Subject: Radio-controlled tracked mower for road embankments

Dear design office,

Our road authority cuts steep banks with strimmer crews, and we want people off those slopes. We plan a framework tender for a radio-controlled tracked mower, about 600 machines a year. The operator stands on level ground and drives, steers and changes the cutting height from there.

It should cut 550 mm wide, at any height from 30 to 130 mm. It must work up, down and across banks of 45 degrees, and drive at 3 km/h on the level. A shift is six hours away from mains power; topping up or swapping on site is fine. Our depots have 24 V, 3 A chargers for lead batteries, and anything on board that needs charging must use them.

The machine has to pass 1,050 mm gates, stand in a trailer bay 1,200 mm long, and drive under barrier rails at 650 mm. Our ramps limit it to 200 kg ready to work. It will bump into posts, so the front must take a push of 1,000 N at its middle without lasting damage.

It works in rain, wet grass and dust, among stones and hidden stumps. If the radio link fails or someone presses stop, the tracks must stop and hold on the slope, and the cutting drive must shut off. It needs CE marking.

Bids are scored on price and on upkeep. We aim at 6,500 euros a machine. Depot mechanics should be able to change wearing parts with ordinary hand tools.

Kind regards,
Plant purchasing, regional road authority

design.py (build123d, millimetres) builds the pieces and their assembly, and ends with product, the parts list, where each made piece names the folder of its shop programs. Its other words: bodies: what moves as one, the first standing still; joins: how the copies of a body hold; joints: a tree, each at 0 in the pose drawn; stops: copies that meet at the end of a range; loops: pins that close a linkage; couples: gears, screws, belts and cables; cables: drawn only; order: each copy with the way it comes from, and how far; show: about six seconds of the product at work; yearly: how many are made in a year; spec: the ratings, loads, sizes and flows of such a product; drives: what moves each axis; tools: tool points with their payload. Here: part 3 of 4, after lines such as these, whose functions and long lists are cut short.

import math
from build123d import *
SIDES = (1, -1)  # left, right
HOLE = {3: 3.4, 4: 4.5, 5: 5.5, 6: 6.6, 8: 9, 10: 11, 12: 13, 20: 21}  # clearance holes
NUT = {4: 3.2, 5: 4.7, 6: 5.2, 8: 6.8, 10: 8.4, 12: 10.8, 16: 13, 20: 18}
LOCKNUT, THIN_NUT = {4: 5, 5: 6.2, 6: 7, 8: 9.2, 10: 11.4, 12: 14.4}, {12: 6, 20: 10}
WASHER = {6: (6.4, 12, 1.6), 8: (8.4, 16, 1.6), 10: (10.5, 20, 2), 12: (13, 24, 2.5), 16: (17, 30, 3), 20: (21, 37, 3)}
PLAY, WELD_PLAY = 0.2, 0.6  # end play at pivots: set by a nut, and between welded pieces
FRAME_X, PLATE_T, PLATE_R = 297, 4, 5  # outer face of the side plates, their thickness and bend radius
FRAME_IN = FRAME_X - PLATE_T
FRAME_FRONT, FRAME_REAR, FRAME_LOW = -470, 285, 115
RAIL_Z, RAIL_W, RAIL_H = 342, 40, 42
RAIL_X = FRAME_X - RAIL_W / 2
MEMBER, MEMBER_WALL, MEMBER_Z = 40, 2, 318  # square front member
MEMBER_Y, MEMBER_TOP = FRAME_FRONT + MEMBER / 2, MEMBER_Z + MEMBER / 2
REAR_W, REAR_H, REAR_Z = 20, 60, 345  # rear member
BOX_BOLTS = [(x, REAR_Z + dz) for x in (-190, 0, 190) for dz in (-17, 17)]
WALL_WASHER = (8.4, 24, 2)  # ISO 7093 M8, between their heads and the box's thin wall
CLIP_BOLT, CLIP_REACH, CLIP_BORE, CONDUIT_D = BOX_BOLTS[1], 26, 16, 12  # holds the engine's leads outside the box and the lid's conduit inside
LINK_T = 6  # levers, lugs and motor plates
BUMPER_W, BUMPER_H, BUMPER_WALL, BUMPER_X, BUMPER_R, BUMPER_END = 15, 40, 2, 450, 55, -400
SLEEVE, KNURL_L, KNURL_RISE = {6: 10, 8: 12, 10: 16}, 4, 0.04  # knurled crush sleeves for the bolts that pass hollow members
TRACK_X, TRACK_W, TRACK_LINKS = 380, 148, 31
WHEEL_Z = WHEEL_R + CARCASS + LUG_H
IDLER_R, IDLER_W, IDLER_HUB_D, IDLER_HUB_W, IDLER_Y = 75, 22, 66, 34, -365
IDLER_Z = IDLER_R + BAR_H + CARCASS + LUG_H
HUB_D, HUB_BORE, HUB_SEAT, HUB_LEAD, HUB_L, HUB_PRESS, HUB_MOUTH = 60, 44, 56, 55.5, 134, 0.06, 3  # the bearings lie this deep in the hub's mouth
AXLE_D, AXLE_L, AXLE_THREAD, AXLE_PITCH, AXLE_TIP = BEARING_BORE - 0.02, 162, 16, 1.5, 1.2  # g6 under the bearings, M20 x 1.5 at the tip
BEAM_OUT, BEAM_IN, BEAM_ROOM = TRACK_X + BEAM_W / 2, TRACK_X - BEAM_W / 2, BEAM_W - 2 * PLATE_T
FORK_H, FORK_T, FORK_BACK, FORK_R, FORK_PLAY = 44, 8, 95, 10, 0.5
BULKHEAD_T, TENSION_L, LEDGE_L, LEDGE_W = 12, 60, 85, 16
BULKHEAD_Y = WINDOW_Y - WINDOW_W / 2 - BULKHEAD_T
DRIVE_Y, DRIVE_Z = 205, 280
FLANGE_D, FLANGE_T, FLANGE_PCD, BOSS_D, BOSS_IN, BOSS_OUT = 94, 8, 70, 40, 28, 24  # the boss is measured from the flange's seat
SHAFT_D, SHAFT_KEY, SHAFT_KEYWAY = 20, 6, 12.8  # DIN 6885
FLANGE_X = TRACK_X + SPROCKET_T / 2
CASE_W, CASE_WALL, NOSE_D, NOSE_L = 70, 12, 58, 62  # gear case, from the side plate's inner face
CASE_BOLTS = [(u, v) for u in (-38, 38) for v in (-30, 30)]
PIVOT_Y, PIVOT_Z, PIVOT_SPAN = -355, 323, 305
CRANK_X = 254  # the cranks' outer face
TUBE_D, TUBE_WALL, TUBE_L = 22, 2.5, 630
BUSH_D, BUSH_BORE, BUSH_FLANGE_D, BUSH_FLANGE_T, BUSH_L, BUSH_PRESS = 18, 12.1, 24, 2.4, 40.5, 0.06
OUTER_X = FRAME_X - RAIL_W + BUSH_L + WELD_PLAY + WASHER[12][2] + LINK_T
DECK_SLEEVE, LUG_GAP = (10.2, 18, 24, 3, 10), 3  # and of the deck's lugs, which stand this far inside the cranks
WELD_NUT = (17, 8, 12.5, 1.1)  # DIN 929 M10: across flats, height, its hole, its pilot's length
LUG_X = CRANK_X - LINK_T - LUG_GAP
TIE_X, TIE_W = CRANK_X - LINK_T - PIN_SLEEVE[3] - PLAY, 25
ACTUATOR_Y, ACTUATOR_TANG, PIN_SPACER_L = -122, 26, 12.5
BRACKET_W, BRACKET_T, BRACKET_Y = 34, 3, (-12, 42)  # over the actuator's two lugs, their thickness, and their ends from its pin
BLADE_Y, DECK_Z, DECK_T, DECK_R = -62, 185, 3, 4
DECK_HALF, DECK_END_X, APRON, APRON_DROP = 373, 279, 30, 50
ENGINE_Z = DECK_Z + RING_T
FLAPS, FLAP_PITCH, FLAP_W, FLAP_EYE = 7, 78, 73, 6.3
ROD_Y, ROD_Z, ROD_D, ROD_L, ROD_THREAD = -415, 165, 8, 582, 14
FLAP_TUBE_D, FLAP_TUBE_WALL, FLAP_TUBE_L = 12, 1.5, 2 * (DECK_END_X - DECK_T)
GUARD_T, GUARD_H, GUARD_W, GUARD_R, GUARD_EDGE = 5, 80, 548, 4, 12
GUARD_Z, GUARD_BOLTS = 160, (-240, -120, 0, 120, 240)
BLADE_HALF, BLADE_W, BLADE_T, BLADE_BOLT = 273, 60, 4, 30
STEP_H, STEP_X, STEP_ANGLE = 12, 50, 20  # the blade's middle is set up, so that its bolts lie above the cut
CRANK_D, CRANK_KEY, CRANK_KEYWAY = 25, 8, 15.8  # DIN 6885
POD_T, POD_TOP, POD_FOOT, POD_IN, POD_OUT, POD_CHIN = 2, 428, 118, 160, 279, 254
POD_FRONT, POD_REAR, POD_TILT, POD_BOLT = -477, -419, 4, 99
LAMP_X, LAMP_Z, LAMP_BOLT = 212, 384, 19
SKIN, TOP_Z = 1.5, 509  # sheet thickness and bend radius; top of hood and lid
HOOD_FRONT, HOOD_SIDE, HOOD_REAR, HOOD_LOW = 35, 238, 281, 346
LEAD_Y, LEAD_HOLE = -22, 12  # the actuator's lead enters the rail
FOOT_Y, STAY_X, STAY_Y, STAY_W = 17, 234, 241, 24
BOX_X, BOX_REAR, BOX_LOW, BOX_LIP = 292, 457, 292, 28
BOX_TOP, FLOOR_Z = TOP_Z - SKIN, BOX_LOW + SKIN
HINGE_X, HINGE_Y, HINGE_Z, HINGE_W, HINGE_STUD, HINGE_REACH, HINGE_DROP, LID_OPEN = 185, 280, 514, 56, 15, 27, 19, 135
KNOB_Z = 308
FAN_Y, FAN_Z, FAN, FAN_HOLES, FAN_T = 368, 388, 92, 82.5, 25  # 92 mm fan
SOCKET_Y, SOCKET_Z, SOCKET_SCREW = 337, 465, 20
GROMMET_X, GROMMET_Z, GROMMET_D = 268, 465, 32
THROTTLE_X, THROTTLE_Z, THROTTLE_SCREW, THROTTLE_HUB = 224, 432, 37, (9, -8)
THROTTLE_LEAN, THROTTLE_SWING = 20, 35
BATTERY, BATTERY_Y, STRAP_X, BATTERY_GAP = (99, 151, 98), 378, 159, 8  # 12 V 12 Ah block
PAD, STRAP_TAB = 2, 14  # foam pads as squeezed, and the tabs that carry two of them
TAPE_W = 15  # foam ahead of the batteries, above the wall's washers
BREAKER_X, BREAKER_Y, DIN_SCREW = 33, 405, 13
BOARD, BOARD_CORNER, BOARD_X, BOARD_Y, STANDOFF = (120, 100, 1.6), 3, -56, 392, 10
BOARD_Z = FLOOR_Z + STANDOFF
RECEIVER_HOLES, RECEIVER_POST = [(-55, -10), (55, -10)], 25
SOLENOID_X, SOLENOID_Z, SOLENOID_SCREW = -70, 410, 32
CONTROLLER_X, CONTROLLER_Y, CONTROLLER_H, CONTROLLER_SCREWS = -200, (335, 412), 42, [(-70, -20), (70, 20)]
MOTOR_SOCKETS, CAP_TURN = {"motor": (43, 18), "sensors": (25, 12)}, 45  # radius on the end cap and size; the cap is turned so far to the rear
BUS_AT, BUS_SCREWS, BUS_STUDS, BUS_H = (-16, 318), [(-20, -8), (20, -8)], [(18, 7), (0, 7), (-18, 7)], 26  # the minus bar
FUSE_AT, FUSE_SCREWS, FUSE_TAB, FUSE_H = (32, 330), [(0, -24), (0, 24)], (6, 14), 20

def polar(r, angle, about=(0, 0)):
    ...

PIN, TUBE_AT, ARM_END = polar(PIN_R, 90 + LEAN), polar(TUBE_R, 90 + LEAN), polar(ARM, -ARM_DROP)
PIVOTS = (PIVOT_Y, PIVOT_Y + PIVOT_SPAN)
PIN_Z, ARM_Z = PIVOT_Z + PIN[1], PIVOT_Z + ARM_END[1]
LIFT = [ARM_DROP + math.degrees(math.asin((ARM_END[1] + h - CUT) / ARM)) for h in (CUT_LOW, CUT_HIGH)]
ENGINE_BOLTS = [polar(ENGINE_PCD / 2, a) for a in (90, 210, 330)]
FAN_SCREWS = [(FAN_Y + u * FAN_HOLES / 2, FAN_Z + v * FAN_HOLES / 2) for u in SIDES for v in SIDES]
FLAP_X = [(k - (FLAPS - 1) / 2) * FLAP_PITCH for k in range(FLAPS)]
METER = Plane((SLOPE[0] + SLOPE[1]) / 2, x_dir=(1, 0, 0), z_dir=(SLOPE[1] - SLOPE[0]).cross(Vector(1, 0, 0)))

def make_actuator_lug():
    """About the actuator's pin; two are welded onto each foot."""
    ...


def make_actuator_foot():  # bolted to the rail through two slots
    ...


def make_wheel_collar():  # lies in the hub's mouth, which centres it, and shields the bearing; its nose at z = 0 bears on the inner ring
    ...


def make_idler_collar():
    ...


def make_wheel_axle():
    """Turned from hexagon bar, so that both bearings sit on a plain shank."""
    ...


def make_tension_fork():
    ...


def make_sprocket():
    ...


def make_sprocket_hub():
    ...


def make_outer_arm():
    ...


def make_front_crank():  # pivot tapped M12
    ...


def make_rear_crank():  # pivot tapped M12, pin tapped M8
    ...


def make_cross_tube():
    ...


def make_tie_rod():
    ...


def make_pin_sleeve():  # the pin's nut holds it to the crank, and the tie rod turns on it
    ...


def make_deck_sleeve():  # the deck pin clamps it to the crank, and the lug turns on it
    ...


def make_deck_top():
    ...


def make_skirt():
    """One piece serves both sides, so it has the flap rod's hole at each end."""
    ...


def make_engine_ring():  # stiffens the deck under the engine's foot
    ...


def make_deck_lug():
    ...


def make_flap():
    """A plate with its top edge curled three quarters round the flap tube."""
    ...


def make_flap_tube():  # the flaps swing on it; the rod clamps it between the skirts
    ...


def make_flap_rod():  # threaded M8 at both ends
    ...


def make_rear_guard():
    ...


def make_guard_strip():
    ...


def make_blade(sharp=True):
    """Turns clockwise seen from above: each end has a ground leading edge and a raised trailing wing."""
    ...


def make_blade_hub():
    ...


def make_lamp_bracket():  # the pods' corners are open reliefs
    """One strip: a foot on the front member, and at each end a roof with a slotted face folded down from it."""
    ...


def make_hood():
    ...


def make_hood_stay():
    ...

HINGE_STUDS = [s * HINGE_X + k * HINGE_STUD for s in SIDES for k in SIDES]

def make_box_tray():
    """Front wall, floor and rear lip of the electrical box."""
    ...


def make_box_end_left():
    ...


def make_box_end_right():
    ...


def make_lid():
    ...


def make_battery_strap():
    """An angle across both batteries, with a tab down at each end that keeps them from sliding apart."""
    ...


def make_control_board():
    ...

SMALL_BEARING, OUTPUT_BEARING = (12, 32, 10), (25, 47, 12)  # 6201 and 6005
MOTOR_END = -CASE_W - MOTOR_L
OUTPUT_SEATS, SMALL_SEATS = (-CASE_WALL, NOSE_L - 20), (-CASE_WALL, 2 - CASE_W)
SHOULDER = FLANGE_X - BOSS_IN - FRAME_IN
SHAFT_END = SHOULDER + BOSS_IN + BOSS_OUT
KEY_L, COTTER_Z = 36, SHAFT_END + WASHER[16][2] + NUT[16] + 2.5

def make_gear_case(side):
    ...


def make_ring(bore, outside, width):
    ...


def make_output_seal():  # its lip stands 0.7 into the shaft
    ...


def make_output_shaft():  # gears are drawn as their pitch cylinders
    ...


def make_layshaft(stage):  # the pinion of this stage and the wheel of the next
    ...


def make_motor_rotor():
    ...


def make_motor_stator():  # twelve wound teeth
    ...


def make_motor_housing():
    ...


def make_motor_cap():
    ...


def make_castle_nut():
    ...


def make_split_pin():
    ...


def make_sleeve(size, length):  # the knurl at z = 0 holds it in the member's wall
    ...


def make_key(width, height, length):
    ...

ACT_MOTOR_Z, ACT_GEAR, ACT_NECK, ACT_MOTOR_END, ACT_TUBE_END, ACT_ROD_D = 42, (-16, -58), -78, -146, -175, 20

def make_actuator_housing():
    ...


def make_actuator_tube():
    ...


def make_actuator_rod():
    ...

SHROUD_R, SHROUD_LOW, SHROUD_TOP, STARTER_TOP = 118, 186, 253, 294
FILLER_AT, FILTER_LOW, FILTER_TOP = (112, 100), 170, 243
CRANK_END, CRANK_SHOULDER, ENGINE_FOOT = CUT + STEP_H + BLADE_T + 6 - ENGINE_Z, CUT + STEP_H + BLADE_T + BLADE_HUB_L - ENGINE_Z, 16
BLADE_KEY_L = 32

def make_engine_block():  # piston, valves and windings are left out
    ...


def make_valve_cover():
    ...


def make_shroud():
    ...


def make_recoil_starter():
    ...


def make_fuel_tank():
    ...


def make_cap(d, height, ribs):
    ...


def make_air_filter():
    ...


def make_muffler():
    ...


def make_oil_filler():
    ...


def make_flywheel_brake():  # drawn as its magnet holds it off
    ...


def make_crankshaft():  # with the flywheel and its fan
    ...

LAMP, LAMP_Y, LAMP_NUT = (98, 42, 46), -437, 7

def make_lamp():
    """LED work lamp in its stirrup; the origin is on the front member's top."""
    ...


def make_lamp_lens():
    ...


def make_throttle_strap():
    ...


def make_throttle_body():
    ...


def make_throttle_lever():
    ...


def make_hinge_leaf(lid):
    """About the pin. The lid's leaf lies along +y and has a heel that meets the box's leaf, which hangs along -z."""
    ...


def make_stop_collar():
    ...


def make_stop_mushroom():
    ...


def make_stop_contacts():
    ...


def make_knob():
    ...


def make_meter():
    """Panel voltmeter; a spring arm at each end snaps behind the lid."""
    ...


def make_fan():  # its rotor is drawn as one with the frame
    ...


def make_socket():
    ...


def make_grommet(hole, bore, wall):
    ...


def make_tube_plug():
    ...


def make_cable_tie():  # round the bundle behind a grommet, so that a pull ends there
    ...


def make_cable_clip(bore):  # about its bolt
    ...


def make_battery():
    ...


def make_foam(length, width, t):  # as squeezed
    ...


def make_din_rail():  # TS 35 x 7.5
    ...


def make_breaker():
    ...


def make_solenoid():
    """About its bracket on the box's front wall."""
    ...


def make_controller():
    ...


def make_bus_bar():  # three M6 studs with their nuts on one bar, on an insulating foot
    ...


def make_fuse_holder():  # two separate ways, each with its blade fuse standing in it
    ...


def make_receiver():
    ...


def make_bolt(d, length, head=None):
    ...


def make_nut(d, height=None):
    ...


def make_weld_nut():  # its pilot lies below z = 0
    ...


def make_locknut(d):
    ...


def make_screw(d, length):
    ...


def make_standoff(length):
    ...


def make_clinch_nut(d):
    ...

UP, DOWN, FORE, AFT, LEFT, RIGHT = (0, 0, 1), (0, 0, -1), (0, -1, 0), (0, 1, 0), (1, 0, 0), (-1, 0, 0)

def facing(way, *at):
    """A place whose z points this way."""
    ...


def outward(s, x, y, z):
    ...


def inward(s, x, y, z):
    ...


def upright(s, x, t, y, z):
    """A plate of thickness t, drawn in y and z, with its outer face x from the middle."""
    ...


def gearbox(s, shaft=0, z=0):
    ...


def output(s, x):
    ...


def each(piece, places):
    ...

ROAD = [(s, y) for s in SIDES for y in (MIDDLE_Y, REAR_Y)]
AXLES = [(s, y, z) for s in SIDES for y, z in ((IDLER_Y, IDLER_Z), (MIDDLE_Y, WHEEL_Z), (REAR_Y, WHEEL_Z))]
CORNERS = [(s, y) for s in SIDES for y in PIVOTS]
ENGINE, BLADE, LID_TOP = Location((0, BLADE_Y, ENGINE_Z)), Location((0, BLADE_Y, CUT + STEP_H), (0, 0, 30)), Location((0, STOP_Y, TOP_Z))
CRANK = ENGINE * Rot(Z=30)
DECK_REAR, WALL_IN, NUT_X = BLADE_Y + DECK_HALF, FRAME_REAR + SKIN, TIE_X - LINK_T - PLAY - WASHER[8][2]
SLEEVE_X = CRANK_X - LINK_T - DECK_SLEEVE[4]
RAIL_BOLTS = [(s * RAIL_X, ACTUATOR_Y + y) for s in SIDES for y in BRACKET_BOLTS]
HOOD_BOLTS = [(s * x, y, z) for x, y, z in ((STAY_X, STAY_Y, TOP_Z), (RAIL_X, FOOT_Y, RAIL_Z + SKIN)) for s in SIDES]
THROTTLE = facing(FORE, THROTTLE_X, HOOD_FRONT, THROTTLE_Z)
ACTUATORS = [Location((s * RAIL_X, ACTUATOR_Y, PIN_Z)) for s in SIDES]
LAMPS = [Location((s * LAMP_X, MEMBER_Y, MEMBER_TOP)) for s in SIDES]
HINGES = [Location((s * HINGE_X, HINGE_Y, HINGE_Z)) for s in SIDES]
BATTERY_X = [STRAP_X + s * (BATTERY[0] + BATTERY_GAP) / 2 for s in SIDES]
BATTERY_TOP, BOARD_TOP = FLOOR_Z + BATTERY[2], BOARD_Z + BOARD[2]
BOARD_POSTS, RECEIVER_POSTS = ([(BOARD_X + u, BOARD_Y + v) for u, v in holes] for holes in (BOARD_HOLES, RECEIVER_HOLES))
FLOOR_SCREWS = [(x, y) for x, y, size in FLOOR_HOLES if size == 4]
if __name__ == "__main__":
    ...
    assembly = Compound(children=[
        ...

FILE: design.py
        *each(make_wheel_collar(), [outward(k, k * s * TRACK_X + HUB_L / 2 - HUB_MOUTH, y, WHEEL_Z) for s, y in ROAD for k in SIDES]),  # Wheel collar
        *each(make_idler_collar(), [outward(k, k * s * TRACK_X + (IDLER_HUB_W + FORK_PLAY) / 2, IDLER_Y, IDLER_Z) for s in SIDES for k in SIDES]),  # Idler collar
        *each(make_tension_fork(), [Location((s * TRACK_X, IDLER_Y, IDLER_Z)) for s in SIDES]),  # Tension fork
        *each(make_bolt(12, TENSION_L), [facing(AFT, s * TRACK_X, IDLER_Y + FORK_BACK + TENSION_L, IDLER_Z) for s in SIDES]),  # Tension screw
        *each(make_nut(12, THIN_NUT[12]), [facing(AFT, s * TRACK_X, BULKHEAD_Y + BULKHEAD_T, IDLER_Z) for s in SIDES]),  # Tension nut
        *each(make_wheel_axle(), [outward(s, BEAM_OUT, y, z) for s, y, z in AXLES]),  # Wheel axle
        *each(make_nut(20, THIN_NUT[20]), [inward(s, BEAM_IN, y, z) for s, y, z in AXLES]),  # Axle nut

        gearbox(1) * make_gear_case(1),  # Gear case left-1
        gearbox(-1) * make_gear_case(-1),  # Gear case right-1
        *each(make_output_shaft(), [output(s, FRAME_IN) for s in SIDES]),  # Output shaft
        *each(make_ring(OUTPUT_BEARING[0] + 0.06, *OUTPUT_BEARING[1:]), [gearbox(s, 0, z) for s in SIDES for z in OUTPUT_SEATS]),  # Output bearing
        *each(make_output_seal(), [gearbox(s, 0, NOSE_L - 7) for s in SIDES]),  # Output seal
        *each(make_layshaft(0), [gearbox(s, 1) for s in SIDES]),  # Slow layshaft
        *each(make_layshaft(1), [gearbox(s, 2) for s in SIDES]),  # Fast layshaft
        *each(make_ring(SMALL_BEARING[0] + 0.06, *SMALL_BEARING[1:]), [gearbox(s, k, z) for s in SIDES for k, z in [(k, z) for k in (1, 2) for z in SMALL_SEATS] + [(3, 2 - CASE_W), (3, MOTOR_END + 2)]]),  # Shaft bearing
        *each(make_motor_housing(), [gearbox(s, 3, MOTOR_END + CASE_WALL) for s in SIDES]),  # Motor housing
        *each(make_motor_cap(), [gearbox(s, 3, MOTOR_END) * Rot(Z=-s * CAP_TURN) for s in SIDES]),  # Motor cap
        *each(make_motor_stator(), [gearbox(s, 3, -CASE_W - 66) for s in SIDES]),  # Motor stator
        *each(make_motor_rotor(), [gearbox(s, 3) for s in SIDES]),  # Motor rotor
        *each(make_ring(16, 78, 18), [gearbox(s, 3, MOTOR_END + CASE_WALL) for s in SIDES]),  # Motor brake
        *each(make_ring(72, 108, BOARD[2]), [gearbox(s, 3, -CASE_W - 66 - BOARD[2]) for s in SIDES]),  # Hall board
        *each(make_bolt(10, 20), [outward(s, FRAME_X + LINK_T, DRIVE_Y + u, DRIVE_Z + v) for s in SIDES for u, v in CASE_BOLTS]),  # Gear case bolt
        *each(make_key(SHAFT_KEY, 6, KEY_L), [output(s, FRAME_IN + SHOULDER + 8) * Pos(X=SHAFT_D / 2 - 3.5) for s in SIDES]),  # Sprocket key
        *each(make_sprocket_hub(), [output(s, FLANGE_X) for s in SIDES]),  # Sprocket hub
        *each(make_sprocket(), [output(s, TRACK_X) for s in SIDES]),  # Sprocket
        *each(make_bolt(8, 20), [output(s, FLANGE_X + FLANGE_T) * Pos(*polar(FLANGE_PCD / 2, a)) for s in SIDES for a in range(0, 360, 90)]),  # Sprocket bolt
        *each(make_ring(*WASHER[16]), [output(s, FLANGE_X + BOSS_OUT) for s in SIDES]),  # Sprocket washer
        *each(make_castle_nut(), [output(s, FLANGE_X + BOSS_OUT + WASHER[16][2]) for s in SIDES]),  # Castle nut
        *each(make_split_pin(), [output(s, FRAME_IN + COTTER_Z) for s in SIDES]),  # Split pin

        facing(LEFT, 0, PIVOT_Y + TUBE_AT[0], PIVOT_Z + TUBE_AT[1]) * make_cross_tube(),  # Cross tube-1
        *each(make_tube_plug(), [outward(s, TUBE_L / 2, PIVOT_Y + TUBE_AT[0], PIVOT_Z + TUBE_AT[1]) for s in SIDES]),  # Tube plug
        *each(make_outer_arm(), [upright(s, OUTER_X, LINK_T, PIVOT_Y, PIVOT_Z) for s in SIDES]),  # Outer arm
        *each(make_front_crank(), [upright(s, CRANK_X, LINK_T, PIVOT_Y, PIVOT_Z) for s in SIDES]),  # Front crank
        *each(make_rear_crank(), [upright(s, CRANK_X, LINK_T, PIVOTS[1], PIVOT_Z) for s in SIDES]),  # Rear crank
        *each(make_tie_rod(), [upright(s, TIE_X, LINK_T, sum(PIVOTS) / 2 + PIN[0], PIN_Z) for s in SIDES]),  # Tie rod
        *each(make_bolt(12, 80), [outward(s, OUTER_X, PIVOT_Y, PIVOT_Z) for s in SIDES]),  # Front pivot bolt
        *each(make_ring(*WASHER[12]), [inward(s, OUTER_X - LINK_T, PIVOT_Y, PIVOT_Z) for s in SIDES]),  # Pivot washer
        *each(make_bolt(12, 70), [outward(s, FRAME_X - RAIL_W + BUSH_L + PLAY, PIVOTS[1], PIVOT_Z) for s in SIDES]),  # Rear pivot bolt
        *each(make_locknut(12), [inward(s, CRANK_X - LINK_T, y, PIVOT_Z) for s, y in CORNERS]),  # Pivot nut
        *each(make_bolt(8, 90), [outward(s, OUTER_X, PIVOT_Y + PIN[0], PIN_Z) for s in SIDES]),  # Front pin
        *each(make_ring(HOLE[8], SLEEVE[8], PIN_SPACER_L), [outward(k, k * s * RAIL_X + ACT_ROD_D / 2 + PLAY, PIVOT_Y + PIN[0], PIN_Z) for s in SIDES for k in SIDES]),  # Pin spacer
        *each(make_bolt(8, 30), [outward(s, CRANK_X, PIVOTS[1] + PIN[0], PIN_Z) for s in SIDES]),  # Rear pin
        *each(make_pin_sleeve(), [inward(s, TIE_X + PLAY, y + PIN[0], PIN_Z) for s, y in CORNERS]),  # Pin sleeve
        *each(make_ring(*WASHER[8]), [inward(s, NUT_X + WASHER[8][2], y + PIN[0], PIN_Z) for s, y in CORNERS]),  # Pin washer
        *each(make_locknut(8), [inward(s, NUT_X, y + PIN[0], PIN_Z) for s, y in CORNERS]),  # Pin nut
        *each(make_grommet(LEAD_HOLE, 6, PLATE_T), [facing(DOWN, s * RAIL_X, LEAD_Y, RAIL_Z) for s in SIDES]),  # Rail grommet
        *each(make_actuator_foot(), [Location((s * RAIL_X, ACTUATOR_Y, RAIL_Z)) for s in SIDES]),  # Actuator foot
        *each(make_actuator_lug(), [upright(s, RAIL_X + x, BRACKET_T, ACTUATOR_Y, PIN_Z) for s in SIDES for x in (BRACKET_T - BRACKET_W / 2, BRACKET_W / 2)]),  # Actuator lug
        *each(make_ring(*WASHER[8]), [Location((*at, RAIL_Z + BRACKET_T)) for at in RAIL_BOLTS]),  # Rail washer
        *each(make_bolt(8, 20), [Location((*at, RAIL_Z + BRACKET_T + WASHER[8][2])) for at in RAIL_BOLTS]),  # Rail bolt
        *each(make_locknut(8), [facing(DOWN, *at, RAIL_Z - PLATE_T) for at in RAIL_BOLTS]),  # Rail nut
        *each(make_actuator_housing(), ACTUATORS),  # Actuator housing
        *each(make_actuator_tube(), ACTUATORS),  # Actuator tube
        *each(make_actuator_rod(), ACTUATORS),  # Actuator rod
        *each(make_bolt(8, 55), [inward(s, RAIL_X - BRACKET_W / 2, ACTUATOR_Y, PIN_Z) for s in SIDES]),  # Actuator bolt
        *each(make_ring(*WASHER[8]), [outward(s, RAIL_X + BRACKET_W / 2, ACTUATOR_Y, PIN_Z) for s in SIDES]),  # Actuator washer
        *each(make_locknut(8), [outward(s, RAIL_X + BRACKET_W / 2 + WASHER[8][2], ACTUATOR_Y, PIN_Z) for s in SIDES]),  # Actuator nut

        Location((0, BLADE_Y, DECK_Z)) * make_deck_top(),  # Deck top-1
        *each(make_skirt(), [Location((0, BLADE_Y, 0), (0, 0, a)) for a in (0, 180)]),  # Skirt
        Location((0, BLADE_Y, DECK_Z)) * make_engine_ring(),  # Engine ring-1
        *each(make_deck_lug(), [upright(s, LUG_X, LINK_T, y + ARM_END[0], ARM_Z) for s, y in CORNERS]),  # Deck lug
        *each(make_bolt(10, 30), [inward(s, SLEEVE_X - DECK_SLEEVE[3], y + ARM_END[0], ARM_Z) for s, y in CORNERS]),  # Deck pin
        *each(make_deck_sleeve(), [outward(s, SLEEVE_X, y + ARM_END[0], ARM_Z) for s, y in CORNERS]),  # Deck sleeve
        *each(make_weld_nut(), [outward(s, CRANK_X, y + ARM_END[0], ARM_Z) for s, y in CORNERS]),  # Deck nut
        facing(LEFT, 0, ROD_Y, ROD_Z) * make_flap_rod(),  # Flap rod-1
        facing(LEFT, 0, ROD_Y, ROD_Z) * make_flap_tube(),  # Flap tube-1
        *each(make_locknut(8), [outward(s, DECK_END_X, ROD_Y, ROD_Z) for s in SIDES]),  # Flap rod nut
        *each(make_flap(), [Location((x, ROD_Y, ROD_Z)) for x in FLAP_X]),  # Flap
        *each(make_ring(FLAP_TUBE_D + 0.4, 17, FLAP_PITCH - FLAP_W - 2 * PLAY), [facing(LEFT, x + FLAP_W / 2 + PLAY, ROD_Y, ROD_Z) for x in [FLAP_X[0] - FLAP_PITCH, *FLAP_X]]),  # Flap spacer
        facing(AFT, 0, DECK_REAR, GUARD_Z) * Rot(Z=180) * make_rear_guard(),  # Rear guard-1
        facing(AFT, 0, DECK_REAR + GUARD_T, GUARD_Z) * Rot(Z=180) * make_guard_strip(),  # Guard strip-1
        *each(make_bolt(6, 20), [facing(AFT, x, DECK_REAR + GUARD_T + DECK_T, GUARD_Z) for x in GUARD_BOLTS]),  # Guard bolt
        *each(make_locknut(6), [facing(FORE, x, DECK_REAR - DECK_T, GUARD_Z) for x in GUARD_BOLTS]),  # Guard nut

        ENGINE * make_engine_block(),  # Engine block-1
        ENGINE * make_valve_cover(),  # Valve cover-1
        ENGINE * make_shroud(),  # Engine shroud-1
        ENGINE * Pos(Z=SHROUD_TOP) * make_recoil_starter(),  # Recoil starter-1
        ENGINE * make_fuel_tank(),  # Fuel tank-1
        ENGINE * Pos(*FILLER_AT, 266) * make_cap(60, 26, 12),  # Fuel cap-1
        ENGINE * make_air_filter(),  # Air filter-1
        ENGINE * Pos(134, -152, FILTER_TOP) * make_cap(34, 12, 6),  # Filter knob-1
        ENGINE * make_muffler(),  # Muffler-1
        ENGINE * make_oil_filler(),  # Oil filler-1
        ENGINE * make_flywheel_brake(),  # Flywheel brake-1
        CRANK * make_crankshaft(),  # Crankshaft-1
        *each(make_bolt(8, 20), [facing(DOWN, x, BLADE_Y + y, DECK_Z - DECK_T) for x, y in ENGINE_BOLTS]),  # Engine bolt

        CRANK * Pos(CRANK_D / 2 - 4, 0, CRANK_SHOULDER - 6 - BLADE_KEY_L) * make_key(CRANK_KEY, 7, BLADE_KEY_L),  # Blade key-1
        BLADE * Pos(Z=BLADE_T) * make_blade_hub(),  # Blade hub-1
        BLADE * Pos(Z=-STEP_H) * make_blade(),  # Blade-1
        BLADE * facing(DOWN, 0, 0, 0) * make_ring(10, 38, 4),  # Blade washer-1
        BLADE * facing(DOWN, 0, 0, -4) * make_bolt(9.525, 38, (14.3, 6)),  # Centre bolt-1
        *each(make_bolt(6, 12), [BLADE * facing(DOWN, s * BLADE_BOLT, 0, 0) for s in SIDES]),  # Blade bolt

        *each(make_lamp(), LAMPS),  # Lamp
        *each(make_lamp_lens(), LAMPS),  # Lamp lens
        *each(make_sleeve(6, MEMBER - MEMBER_WALL), [place * Pos(s * LAMP_BOLT, 0, -MEMBER) for place in LAMPS for s in SIDES]),  # Lamp sleeve
        *each(make_ring(*WASHER[6]), [place * facing(DOWN, s * LAMP_BOLT, 0, -MEMBER) for place in LAMPS for s in SIDES]),  # Lamp washer
        *each(make_bolt(6, 50), [place * facing(DOWN, s * LAMP_BOLT, 0, -MEMBER - WASHER[6][2]) for place in LAMPS for s in SIDES]),  # Lamp bolt
        Location() * make_lamp_bracket(),  # Lamp bracket-1
        *each(make_ring(*WASHER[8]), [facing(way, s * POD_BOLT, MEMBER_Y, z) for way, z in ((UP, MEMBER_TOP + POD_T), (DOWN, MEMBER_TOP - MEMBER)) for s in SIDES]),  # Bracket washer
        *each(make_bolt(8, 60), [Location((s * POD_BOLT, MEMBER_Y, MEMBER_TOP + POD_T + WASHER[8][2])) for s in SIDES]),  # Bracket bolt
        *each(make_sleeve(8, MEMBER - MEMBER_WALL), [Location((s * POD_BOLT, MEMBER_Y, MEMBER_TOP - MEMBER)) for s in SIDES]),  # Bracket sleeve
        *each(make_locknut(8), [facing(DOWN, s * POD_BOLT, MEMBER_Y, MEMBER_TOP - MEMBER - WASHER[8][2]) for s in SIDES]),  # Bracket nut
        Location() * make_hood(),  # Hood-1
        *each(make_clinch_nut(6), [facing(DOWN, s * x, y, z) for x, y, z in ((STAY_X, STAY_Y, BOX_TOP - DECK_T), (RAIL_X, FOOT_Y, RAIL_Z - PLATE_T)) for s in SIDES]),  # Hood nut
        *each(make_ring(*WASHER[6]), [Location(at) for at in HOOD_BOLTS]),  # Hood washer
        *each(make_bolt(6, 12), [Location(at) * Pos(Z=WASHER[6][2]) for at in HOOD_BOLTS]),  # Hood bolt
        THROTTLE * make_throttle_strap(),  # Throttle strap-1
        THROTTLE * make_throttle_body(),  # Throttle body-1
        THROTTLE * Location((*THROTTLE_HUB, 0), (0, 0, THROTTLE_LEAN)) * make_throttle_lever(),  # Throttle lever-1
        *each(make_screw(5, 12), [THROTTLE * Pos(s * THROTTLE_SCREW, 0, 2) for s in SIDES]),  # Throttle screw
        *each(make_locknut(5), [THROTTLE * facing(DOWN, s * THROTTLE_SCREW, 0, -SKIN) for s in SIDES]),  # Throttle nut

        Location() * make_box_tray(),  # Box tray-1
        upright(1, BOX_X + SKIN, SKIN, 0, 0) * make_box_end_left(),  # Box end left-1
        upright(-1, BOX_X + SKIN, SKIN, 0, 0) * make_box_end_right(),  # Box end right-1
        *each(make_hood_stay(), [Location((s * STAY_X, FRAME_REAR, BOX_TOP)) for s in SIDES]),  # Hood stay
        *each(make_ring(*WALL_WASHER), [facing(AFT, x, WALL_IN, z) for x, z in BOX_BOLTS]),  # Wall washer
        facing(AFT, CLIP_BOLT[0], WALL_IN + WALL_WASHER[2], CLIP_BOLT[1]) * Rot(Z=180) * make_cable_clip(CONDUIT_D),  # Conduit clip-1
        *each(make_bolt(8, 40), [facing(AFT, x, WALL_IN + WALL_WASHER[2] + WASHER[8][2] * ((x, z) == CLIP_BOLT), z) for x, z in BOX_BOLTS]),  # Box bolt
        *each(make_sleeve(8, REAR_W - MEMBER_WALL), [facing(AFT, x, FRAME_REAR - REAR_W, z) for x, z in BOX_BOLTS]),  # Box sleeve
        *each(make_ring(*WASHER[8]), [facing(FORE, x, FRAME_REAR - REAR_W, z) for x, z in BOX_BOLTS if (x, z) != CLIP_BOLT]),  # Box washer
        facing(FORE, CLIP_BOLT[0], FRAME_REAR - REAR_W, CLIP_BOLT[1]) * make_cable_clip(CLIP_BORE),  # Cable clip-1
        *each(make_locknut(8), [facing(FORE, x, FRAME_REAR - REAR_W - WASHER[8][2], z) for x, z in BOX_BOLTS]),  # Box nut
        facing(FORE, 0, BOX_REAR - SKIN, KNOB_Z) * make_clinch_nut(6),  # Knob nut-1
        *each(make_grommet(GROMMET_D, GROMMET_D - 6, SKIN), [facing(AFT, s * GROMMET_X, FRAME_REAR, GROMMET_Z) for s in SIDES]),  # Grommet
        *each(make_cable_tie(), [facing(AFT, s * GROMMET_X, WALL_IN + 3, GROMMET_Z) for s in SIDES]),  # Cable tie
        *each(make_fan(), [inward(s, BOX_X, FAN_Y, FAN_Z) for s in SIDES]),  # Fan
        *each(make_screw(5, 12), [outward(s, BOX_X + SKIN, y, z) for s in SIDES for y, z in FAN_SCREWS]),  # Fan screw
        outward(1, BOX_X + SKIN, SOCKET_Y, SOCKET_Z) * make_socket(),  # Charging socket-1
        *each(make_screw(4, 12), [outward(1, BOX_X + SKIN + 3, SOCKET_Y + s * SOCKET_SCREW, SOCKET_Z) for s in SIDES]),  # Socket screw
        *each(make_locknut(4), [inward(1, BOX_X, SOCKET_Y + s * SOCKET_SCREW, SOCKET_Z) for s in SIDES]),  # Socket nut
        *each(make_battery(), [Location((x, BATTERY_Y, FLOOR_Z)) for x in BATTERY_X]),  # Battery
        facing(AFT, STRAP_X, WALL_IN, BATTERY_TOP - TAPE_W / 2) * make_foam(2 * BATTERY[0], TAPE_W, BATTERY_Y - BATTERY[1] / 2 - WALL_IN),  # Foam tape-1
        facing(LEFT, STRAP_X - BATTERY_GAP / 2, BATTERY_Y + 35, BATTERY_TOP - 45) * make_foam(50, 40, BATTERY_GAP),  # Foam block-1
        *each(make_foam(30, 10, PAD), [facing(FORE, x, BOX_REAR - SKIN, BOX_LOW + BOX_LIP - 5) for x in BATTERY_X]
              + [facing((s, 0, 0), x + s * BATTERY[0] / 2, BATTERY_Y + 3, BATTERY_TOP + 5 - STRAP_TAB) for s, x in zip(SIDES, BATTERY_X)]),  # Foam pad
        Location((STRAP_X, BATTERY_Y, BATTERY_TOP)) * make_battery_strap(),  # Battery strap-1
        Location((STRAP_X, BATTERY_Y, BATTERY_TOP + POD_T)) * make_bolt(6, 110),  # Strap bolt-1
        facing(DOWN, STRAP_X, BATTERY_Y, BOX_LOW) * make_locknut(6),  # Strap nut-1
        Location((BREAKER_X, BREAKER_Y, FLOOR_Z)) * make_din_rail(),  # Breaker rail-1
        Location((BREAKER_X, BREAKER_Y, FLOOR_Z)) * make_breaker(),  # Breaker-1
        *each(make_controller(), [Location((CONTROLLER_X, y, FLOOR_Z)) for y in CONTROLLER_Y]),  # Controller
        Location((*BUS_AT, FLOOR_Z)) * make_bus_bar(),  # Minus bar-1
        Location((*FUSE_AT, FLOOR_Z)) * make_fuse_holder(),  # Fuse holder-1
        *each(make_screw(4, 10), [Location((x, y, FLOOR_Z + (1 if y == BREAKER_Y else 2))) for x, y in FLOOR_SCREWS]),  # Floor screw
        *each(make_locknut(4), [facing(DOWN, x, y, BOX_LOW) for x, y in FLOOR_SCREWS]),  # Floor nut
        Location((SOLENOID_X, WALL_IN, SOLENOID_Z)) * make_solenoid(),  # Solenoid-1
        *each(make_screw(5, 12), [facing(FORE, SOLENOID_X + s * SOLENOID_SCREW, FRAME_REAR, SOLENOID_Z) for s in SIDES]),  # Solenoid screw
        *each(make_locknut(5), [facing(AFT, SOLENOID_X + s * SOLENOID_SCREW, WALL_IN + 2, SOLENOID_Z) for s in SIDES]),  # Solenoid nut
        Location((BOARD_X, BOARD_Y, BOARD_Z)) * make_control_board(),  # Control board-1
        *each(make_standoff(STANDOFF), [Location((x, y, FLOOR_Z)) for x, y in BOARD_POSTS]),  # Board standoff
        *each(make_standoff(RECEIVER_POST), [Location((x, y, BOARD_TOP)) for x, y in RECEIVER_POSTS]),  # Receiver standoff
        Location((BOARD_X, RECEIVER_POSTS[0][1], BOARD_TOP + RECEIVER_POST)) * make_receiver(),  # Receiver-1
        *each(make_screw(3, 6), [facing(DOWN, x, y, BOX_LOW) for x, y in BOARD_POSTS] + [Location((x, y, BOARD_TOP)) for x, y in BOARD_POSTS]),  # Board screw
        *each(make_screw(3, 6), [facing(DOWN, x, y, BOARD_Z) for x, y in RECEIVER_POSTS] + [Location((x, y, BOARD_TOP + RECEIVER_POST + BOARD[2])) for x, y in RECEIVER_POSTS]),  # Receiver screw

        Location() * make_lid(),  # Lid-1
        *each(make_hinge_leaf(False), HINGES),  # Hinge box leaf
        *each(make_hinge_leaf(True), HINGES),  # Hinge lid leaf
        *each(make_clinch_nut(5), [facing(AFT, x, WALL_IN, HINGE_Z - HINGE_DROP) for x in HINGE_STUDS]),  # Box leaf nut
        *each(make_screw(5, 12), [facing(FORE, x, HINGE_Y, HINGE_Z - HINGE_DROP) for x in HINGE_STUDS]),  # Box leaf screw
        *each(make_locknut(5), [facing(DOWN, x, HINGE_Y + HINGE_REACH, BOX_TOP) for x in HINGE_STUDS]),  # Lid leaf nut
        LID_TOP * make_stop_collar(),  # Stop button collar-1
        LID_TOP * make_stop_mushroom(),  # Stop button mushroom-1
        LID_TOP * Pos(Z=-SKIN) * make_stop_contacts(),  # Stop button contacts-1
        METER.location * make_meter(),  # Voltmeter-1
        facing(AFT, 0, BOX_REAR + SKIN, KNOB_Z) * make_knob(),  # Lid knob-1
    ])


# ---------------------------------------------------------------- product

BLUE, GREY, BLACK, ZINC, GOLD = "#1236c4 paint", "#53575d paint", "#1b1c1e paint", "zinc steel", "#c2a860 paint"
DARK = "#2b2d30 plastic"
STEEL, STRONG, SHEET = "mild steel S235", "structural steel S355", "steel DC01"
GEARMOTOR = "gear motor: brushless motor 24 V 750 W 3000 rpm with Hall sensors, thermistor, spring brake and 34:1 spur gearbox"
ACTUATOR = "linear actuator 24 V 40 W, 1500 N, 8 mm/s, 52 mm stroke, self-locking lead screw with limit switches"
THROTTLE_UNIT = "throttle control with friction disc and Bowden cable"
PETROL = "petrol motor 224 cc OHV, vertical shaft, electric and recoil start, with 28 V 1500 W generator and regulator, and 5 N m spring-applied flywheel brake held off by a 24 V magnet"


def made(name, finish, material=STEEL, **more):
    return {name: {"folder": name.lower().replace(" ", "_"), "material": material, "finish": finish, **more}}


def bought(name, what, finish=None, material=None, grams=None, *threads):
    given = {"finish": finish, "material": material, "grams": grams, "threads": list(threads)}
    return {name: {"bought": what, **{key: value for key, value in given.items() if value}}}


def thread(male, d, pitch, start, end):
    return {"male": male, "d": d, "pitch": pitch, "from": list(start), "to": list(end)}


def named(name, *numbers):
    return [f"{name}-{k}" for k in numbers]


def every(name, count):
    return named(name, *range(1, count + 1))


def sided(name, n, count=1):
    """The copies on side n (1 left, 2 right) of a piece that has count on each."""
    return named(name, *range((n - 1) * count + 1, n * count + 1))


def put(copies, way=None, travel=None, **more):
    return {"put": [copies] if isinstance(copies, str) else copies, **({"from": list(way), "travel": travel} if way else {}), **more}


def hinge(name, on, moves, at, axis=LEFT, **more):
    return {"name": name, "type": "hinge", "on": on, "moves": moves, "at": list(at), "axis": list(axis), **more}


PIECES = {}
for group in (
    *[made(name, BLUE) for name in ("Side plate left", "Side plate right", "Front member", "Rear member", "Knee", "Beam left", "Beam right", "Packer", "Gusset", "Motor plate", "Bulkhead", "Fork ledge", "Tension fork", "Idler collar", "Hood stay")],
    *[made(name, BLUE, SHEET) for name in ("Lamp bracket", "Hood", "Box tray", "Box end left", "Box end right", "Lid")],
    *[made(name, GREY) for name in ("Cross tube", "Outer arm", "Front crank", "Rear crank", "Tie rod", "Actuator foot", "Actuator lug", "Deck top", "Skirt", "Engine ring", "Deck lug", "Guard strip")],
    *[made(name, ZINC) for name in ("Wheel disc", "Idler", "Hub spacer", "Idler spacer", "Wheel collar", "Flap rod", "Flap tube")],
    made("Bumper", GREY, STRONG), made("Wheel hub", ZINC, STRONG), made("Wheel axle", ZINC, "steel C45"), *[made(name, "phosphor bronze", "phosphor bronze") for name in ("Pivot bush", "Pin sleeve", "Deck sleeve")],
    made("Flap", BLACK), made("Battery strap", GREY, SHEET), made("Sprocket", BLACK, "steel C45"), made("Sprocket hub", ZINC, "steel C45"), made("Blade hub", ZINC, "steel C45"),
    made("Blade", BLACK, "alloy steel 42CrMo4"), made("Rear guard", "black rubber", "rubber EPDM"), made("Control board", "green plastic", "FR4"),
    bought("Track", "rubber track 148 x 64.5 x 31 links, steel corded", "#2a2b2d rubber", "rubber NR", 8500),
    *[bought(f"Gear case {side}", GEARMOTOR, BLACK, "aluminium A380", 1900, *[thread(False, 10, 1.5, (*at, 0), (*at, -CASE_WALL)) for at in CASE_BOLTS]) for side in ("left", "right")],
    bought("Output shaft", GEARMOTOR, "steel", "alloy steel 42CrMo4", 880, thread(True, 16, 1.5, (0, 0, SHAFT_END - 1), (0, 0, COTTER_Z + 5))),
    *[bought(name, GEARMOTOR, finish, material, grams) for name, finish, material, grams in (
        ("Output bearing", "steel", "bearing steel 100Cr6", 80), ("Shaft bearing", "steel", "bearing steel 100Cr6", 37), ("Output seal", "black rubber", "rubber NBR", 12),
        ("Slow layshaft", "steel", "case-hardening steel 16MnCr5", 520), ("Fast layshaft", "steel", "case-hardening steel 16MnCr5", 500), ("Motor housing", "aluminium", "aluminium 6063-T6", 630),
        ("Motor cap", BLACK, "aluminium A380", 280), ("Motor stator", "copper", "electrical steel M400-50A", 2200), ("Motor rotor", "steel", "steel C45", 1600), ("Motor brake", "blackened steel", "steel C45", 450), ("Hall board", "green plastic", "FR4", 15))],
    bought("Actuator housing", ACTUATOR, "#a8a595 paint", "aluminium A380", 800, thread(False, 26, 1.5, (0, ACT_NECK, 0), (0, ACT_NECK + 12, 0))),
    bought("Actuator tube", ACTUATOR, "aluminium", "aluminium 6063-T6", 220, thread(True, 26, 1.5, (0, ACT_NECK, 0), (0, ACT_NECK + 12, 0))), bought("Actuator rod", ACTUATOR, "stainless steel", "stainless steel 304", 180),
    bought("Engine block", PETROL, "aluminium", "aluminium A380", 9800, *[thread(False, 8, 1.25, (*at, 0), (*at, ENGINE_FOOT)) for at in ENGINE_BOLTS]),
    bought("Crankshaft", PETROL, "blackened steel", "ductile iron", 4800, thread(False, 9.525, 1.058, (0, 0, CRANK_END), (0, 0, CRANK_END + 32))),
    *[bought(name, PETROL, finish, material, grams) for name, finish, material, grams in (
        ("Valve cover", "aluminium", "aluminium A380", 150), ("Engine shroud", "#35383c plastic", "PP", 550), ("Recoil starter", "#35383c plastic", "PA6-GF30", 600), ("Fuel tank", DARK, "HDPE", 1500), ("Fuel cap", DARK, "PA6", 40),
        ("Air filter", "#35383c plastic", "PP", 350), ("Filter knob", DARK, "PA6", 15), ("Muffler", "#35383c paint", SHEET, 1000), ("Oil filler", DARK, "PA6", 60), ("Flywheel brake", BLACK, STEEL, 450))],
    bought("Lamp", "work lamp, LED, 24 V 15 W, with stirrup", BLACK, "aluminium A380", 260, *[thread(False, 6, 1, (s * LAMP_BOLT, 0, 0), (s * LAMP_BOLT, 0, LAMP_NUT)) for s in SIDES]),
    bought("Lamp lens", "work lamp, LED, 24 V 15 W, with stirrup", "#e6e9ee plastic", "PC", 12),
    bought("Throttle strap", THROTTLE_UNIT, ZINC, SHEET, 20), bought("Throttle body", THROTTLE_UNIT, DARK, "PA6", 40), bought("Throttle lever", THROTTLE_UNIT, "#e0282c plastic", "PA6", 20),
    bought("Hinge box leaf", f"stud hinge 56 mm with {LID_OPEN} degree stop", BLACK, "zinc", 70),
    bought("Hinge lid leaf", f"stud hinge 56 mm with {LID_OPEN} degree stop", BLACK, "zinc", 80, *[thread(True, 5, 0.8, (s * HINGE_STUD, HINGE_REACH, -5), (s * HINGE_STUD, HINGE_REACH, -15)) for s in SIDES]),
    bought("Stop button collar", "emergency stop head 22 mm, twist to release", "#f0d020 plastic", "PA6", 20, thread(True, 22, 1.5, (0, 0, 0), (0, 0, -18))),
    bought("Stop button mushroom", "emergency stop head 22 mm, twist to release", "#e0283c plastic", "PA6", 15),
    bought("Stop button contacts", "contact block 1 NC 24 V 10 A with ring nut", DARK, "PA6 V0", 30, thread(False, 22, 1.5, (0, 0, 0), (0, 0, -17.5))),
    bought("Lid knob", "star knob 32 with stud M6x12", DARK, "PA6", 16, thread(True, 6, 1, (0, 0, 0), (0, 0, -12))),
    bought("Fan", "fan 92 x 25, 24 V 3 W", DARK, "PBT-GF30", 100), bought("Fan screw", "self-tapping fan screw 5 x 12", ZINC, "cold-heading steel C10C", 2, thread(True, 5, -2, (0, 0, 0), (0, 0, -12))),
    bought("Charging socket", "charging socket with flap and inhibit pin, for a 24 V 3 A charger", DARK, "PA6 V0", 20), bought("Grommet", "grommet for a 32 mm hole", "black rubber", "rubber EPDM", 5),
    bought("Battery", "sealed lead-acid battery 12 V 12 Ah", "#1d5a60 plastic", "ABS", 4000), bought("Breaker rail", "DIN rail TS35 x 7.5, 44 long", ZINC, SHEET, 15),
    bought("Breaker", "two-pole DC circuit breaker 63 A with rail clip", "white plastic", "PA6 V0", 230), bought("Solenoid", "contactor solenoid 24 V 150 A", GOLD, SHEET, 380),
    bought("Minus bar", "bus bar 150 A with three M6 studs", DARK, "PA6 V0", 90), bought("Fuse holder", "two-way blade fuse holder 58 V with a 10 A and a 5 A fuse", DARK, "PA6 V0", 30),
    bought("Voltmeter", "snap-in panel voltmeter 8 to 60 V", "#c9ccd2 plastic", "ABS", 25),
    bought("Controller", "brushless motor controller 24 V 40 A, limited to 55 A, with brake output and thermistor input", BLACK, "aluminium 6063-T6", 420), bought("Receiver", "radio receiver 2.4 GHz 5 V with failsafe", "#2aa0d8 plastic", "ABS", 70),
    *[bought(name, f"hexagon standoff M3x{length}, female", "brass", "brass C360", length / 7, thread(False, 3, 0.5, (0, 0, 0), (0, 0, length))) for name, length in (("Board standoff", STANDOFF), ("Receiver standoff", RECEIVER_POST))],
    bought("Castle nut", "castle nut DIN 935 M16x1.5", GOLD, "steel C45", 36, thread(False, 16, 1.5, (0, 0, 0), (0, 0, NUT[16]))), bought("Split pin", "split pin ISO 1234 4x28", ZINC, STEEL, 3),
    bought("Sprocket key", "parallel key DIN 6885 B 6x6x36", "steel", "steel C45", 10), bought("Blade key", "parallel key DIN 6885 B 8x7x32", "steel", "steel C45", 14),
    bought("Centre bolt", "hexagon bolt 3/8-24 UNF x 1 1/2 grade 8", ZINC, "bolt steel 23MnB4", 30, thread(True, 9.525, 1.058, (0, 0, 0), (0, 0, -38))),
    *[bought(name, f"knurled steel spacer {SLEEVE[size]} x {HOLE[size]} x {length:g}", ZINC, STEEL, round(0.0062 * (SLEEVE[size] ** 2 - HOLE[size] ** 2) * length)) for name, size, length in (
        ("Bumper sleeve", 10, BUMPER_W - BUMPER_WALL), ("Member sleeve", 10, MEMBER - MEMBER_WALL), ("Bracket sleeve", 8, MEMBER - MEMBER_WALL), ("Lamp sleeve", 6, MEMBER - MEMBER_WALL), ("Box sleeve", 8, REAR_W - MEMBER_WALL))],
    bought("Pin spacer", f"steel spacer {SLEEVE[8]} x {HOLE[8]} x {PIN_SPACER_L}", ZINC, STEEL, 5),
    *[bought(f"Wheel bearing {ring} ring", "ball bearing 6204-2RS C3, 20 x 47 x 14", "steel", "bearing steel 100Cr6", grams) for ring, grams in (("outer", 72), ("inner", 36))],
    bought("Tube plug", "ribbed plug for tube 22 x 2.5", "#45484d plastic", "LDPE", 3), bought("Rail grommet", "grommet for a 12 mm hole", "black rubber", "rubber EPDM", 1),
    bought("Bumper plug", "ribbed plug for tube 40 x 15 x 2", "#45484d plastic", "LDPE", 4), bought("Cable tie", "cable tie 4.8 x 200", DARK, "PA6", 1),
    bought("Cable clip", f"coated P-clip {CLIP_BORE} for M8", BLACK, SHEET, 12), bought("Conduit clip", f"coated P-clip {CONDUIT_D} for M8", BLACK, SHEET, 10),
    bought("Deck nut", "hexagon weld nut DIN 929 M10", GREY, STEEL, 10, thread(False, 10, 1.5, (0, 0, -WELD_NUT[3]), (0, 0, WELD_NUT[1]))),
    bought("Blade bolt", "hexagon bolt ISO 4018 M6x12, class 4.6, as shear bolt", ZINC, "cold-heading steel C10C", 5, thread(True, 6, 1, (0, 0, 0), (0, 0, -12))),
    *[bought(name, f"hexagon bolt with plain shank DIN 931 M{d}x{length}, class {grade}", ZINC, "bolt steel 23MnB4", grams, thread(True, d, pitch, (0, 0, 2 * d + 6 - length), (0, 0, -length)))
      for name, d, pitch, length, grade, grams in (("Front pivot bolt", 12, 1.75, 80, 8.8, 85), ("Rear pivot bolt", 12, 1.75, 70, 8.8, 76), ("Front pin", 8, 1.25, 90, 10.9, 40), ("Actuator bolt", 8, 1.25, 55, 8.8, 26))],
    *[bought(name, f"self-adhesive foam {what}, squeezed by a third", "white plastic", "foam", grams) for name, what, grams in (("Foam tape", f"strip {TAPE_W} x 24", 4), ("Foam block", "pad 50 x 40 x 12", 1.5), ("Foam pad", "pad 30 x 10 x 3", 0.1))],
    bought("Wall washer", "large washer ISO 7093 M8, 8.4 x 24 x 2", ZINC, STEEL, 6),
    bought("Blade washer", "heavy washer 10 x 38 x 4", ZINC, "steel C45", 33), bought("Flap spacer", "nylon spacer 12.4 x 17 x 4.6", DARK, "PA6", 0.6),
    *[bought(name, what, GOLD) for name, what in (("Bumper bolt", "ISO4017 M10x75"), ("Bumper washer", "ISO7089 M10"), ("Bracket bolt", "ISO4017 M8x60"), ("Bracket washer", "ISO7089 M8"))],
    *[bought(name, what) for what, names in {
        "CLINCH M6": ("Knob nut", "Hood nut"), "CLINCH M5": ("Box leaf nut",),
        "ISO4035 M20x1.5": ("Axle nut",), "ISO7089 M16": ("Sprocket washer",),
        "ISO4017 M12x60": ("Tension screw",), "ISO4017 M10x30": ("Deck pin",),
        "ISO7040 M12": ("Pivot nut",), "ISO4035 M12": ("Tension nut",), "ISO7089 M12": ("Pivot washer",), "ISO4017 M10x20": ("Gear case bolt",), "ISO7040 M10": ("Bumper nut",),
        "ISO4017 M8x40": ("Box bolt",), "ISO4017 M8x30": ("Rear pin",), "ISO4017 M8x20": ("Sprocket bolt", "Engine bolt", "Rail bolt"),
        "ISO7040 M8": ("Pin nut", "Actuator nut", "Rail nut", "Flap rod nut", "Bracket nut", "Box nut"), "ISO7089 M8": ("Pin washer", "Actuator washer", "Rail washer", "Box washer"), "ISO7089 M6": ("Lamp washer", "Hood washer"),
        "ISO4017 M6x110": ("Strap bolt",), "ISO4017 M6x50": ("Lamp bolt",), "ISO4017 M6x20": ("Guard bolt",), "ISO4017 M6x12": ("Hood bolt",), "ISO7040 M6": ("Guard nut", "Strap nut"),
        "ISO7045 M5x12": ("Throttle screw", "Solenoid screw", "Box leaf screw"), "ISO7040 M5": ("Throttle nut", "Solenoid nut", "Lid leaf nut"),
        "ISO7045 M4x12": ("Socket screw",), "ISO7045 M4x10": ("Floor screw",), "ISO10511 M4": ("Socket nut", "Floor nut"), "ISO7045 M3x6": ("Board screw", "Receiver screw")}.items() for name in names],
):
    PIECES.update(group)

PIECES["Split pin"]["set"] = True
PIECES["Bulkhead"]["threads"] = [thread(False, 12, 1.75, (0, 0, 0), (0, 0, BULKHEAD_T))]
PIECES["Wheel axle"]["threads"] = [thread(True, 20, AXLE_PITCH, (0, 0, -AXLE_L), (0, 0, AXLE_THREAD - AXLE_L))]
PIECES["Flap rod"]["threads"] = [thread(True, ROD_D, 1.25, (0, 0, s * ROD_L / 2), (0, 0, s * (ROD_L / 2 - ROD_THREAD))) for s in SIDES]

ENGINE_PARTS = [f"{name}-1" for name in ("Engine block", "Valve cover", "Engine shroud", "Recoil starter", "Fuel tank", "Fuel cap", "Air filter", "Filter knob", "Muffler", "Oil filler", "Flywheel brake")]
PIVOT_PARTS = ("Pivot nut", "Pin sleeve", "Pin washer", "Pin nut", "Deck nut", "Deck sleeve", "Deck pin")  # one of each on every crank
BODIES = {
    "frame": ["Side plate left-1"],
    "front lever": ["Cross tube-1", *every("Tube plug", 2), *every("Pivot washer", 2), *every("Outer arm", 2), *every("Front crank", 2), *every("Front pivot bolt", 2), *every("Front pin", 2), *every("Pin spacer", 4),
                    *[copy for name in PIVOT_PARTS for copy in named(name, 1, 3)]],
    "deck": ["Deck top-1", *every("Skirt", 2), "Engine ring-1", *every("Deck lug", 4), "Flap rod-1", "Flap tube-1", *every("Flap rod nut", 2), *every("Flap spacer", FLAPS + 1),
             "Rear guard-1", "Guard strip-1", *every("Guard bolt", 5), *every("Guard nut", 5), *ENGINE_PARTS, *every("Engine bolt", 3)],
    "blade": ["Crankshaft-1", "Blade key-1", "Blade hub-1", "Blade-1", "Blade washer-1", "Centre bolt-1", *every("Blade bolt", 2)],
    "lid": ["Lid-1", *every("Hinge lid leaf", 2), *every("Lid leaf nut", 4), "Stop button collar-1", "Stop button mushroom-1", "Stop button contacts-1", "Voltmeter-1"],
    "lid knob": ["Lid knob-1"],
    "throttle": ["Throttle lever-1"],
    **{f"flap {k}": [f"Flap-{k}"] for k in range(1, FLAPS + 1)},
}
JOINTS = [
    hinge("lift", "frame", "front lever", (0, PIVOT_Y, PIVOT_Z), range=LIFT),
    hinge("deck", "front lever", "deck", (0, PIVOT_Y + ARM_END[0], ARM_Z)),
    hinge("blade", "deck", "blade", (0, BLADE_Y, ENGINE_Z), DOWN),
    {"name": "lid knob", "type": "screw", "on": "frame", "moves": "lid knob", "at": [0, BOX_REAR, KNOB_Z], "axis": list(AFT), "pitch": 1, "range": [0, 4500], "comes_out": True},
    hinge("lid", "frame", "lid", (0, HINGE_Y, HINGE_Z), range=[0, LID_OPEN], after={"lid knob": 4500}, holds_by="hand"),  # open, it leans on its stop 45 degrees past upright
    hinge("throttle", "frame", "throttle", (THROTTLE_X + THROTTLE_HUB[0], HOOD_FRONT - 17, THROTTLE_Z + THROTTLE_HUB[1]), FORE, range=[-THROTTLE_SWING - THROTTLE_LEAN, THROTTLE_SWING - THROTTLE_LEAN], holds_by=["Throttle body-1", "Throttle lever-1"]),
    *[hinge(f"flap {k}", "deck", f"flap {k}", (x, ROD_Y, ROD_Z), slack=True) for k, x in enumerate(FLAP_X, 1)],
]
# Frame, forks, lever, cranks, the actuators' brackets, deck and box are MIG welded, then coated. Every bolt that has no locknut, the blade's too, goes in with medium-strength threadlocker, which a spanner can break loose.
JOINS = [
    *[["Cross tube-1", copy, "weld"] for copy in every("Outer arm", 2) + every("Front crank", 2)],
    *[[copy, "Cross tube-1", "press"] for copy in every("Tube plug", 2)], *[[f"Lamp lens-{n}", f"Lamp-{n}", "glue"] for n in (1, 2)],
    *[["Deck top-1", copy, "weld"] for copy in every("Skirt", 2) + every("Deck lug", 4) + ["Engine ring-1"]],
    *[["Box tray-1", copy, "weld"] for copy in ["Box end left-1", "Box end right-1", *every("Hood stay", 2)]],
    *[[copy, "Box tray-1", "press"] for copy in ["Knob nut-1", *every("Box leaf nut", 4)]], ["Breaker-1", "Breaker rail-1", "clamp"],
    *[[copy, "Box tray-1", "glue"] for copy in ["Foam tape-1", *named("Foam pad", 1, 2)]], *[[copy, "Battery strap-1", "glue"] for copy in named("Foam pad", 3, 4)], ["Foam block-1", "Battery-2", "glue"],
    *[[f"Hood nut-{k}", copy, "press"] for k, copy in enumerate([*every("Hood stay", 2), "Side plate left-1", "Side plate right-1"], 1)], *[[copy, "Bumper-1", "press"] for copy in every("Bumper plug", 2)],
    *[[f"Wheel bearing outer ring-{k}", f"Wheel hub-{(k + 1) // 2}" if k < 9 else f"Idler-{(k - 7) // 2}", "press"] for k in range(1, 13)],
    *[[copy, member, "press"] for member, sleeves in (("Bumper-1", every("Bumper sleeve", 4)), ("Rear member-1", every("Box sleeve", 6)),
                                                      ("Front member-1", every("Member sleeve", 4) + every("Lamp sleeve", 4) + every("Bracket sleeve", 2))) for copy in sleeves],
    ["Voltmeter-1", "Lid-1", "snap"],
    *[[f"Wheel disc-{k}", f"Wheel hub-{(k + 1) // 2}", "press"] for k in range(1, 9)],
]
LOOPS, COUPLES, DRIVES, SIDE_STEPS = [], [], [], {}
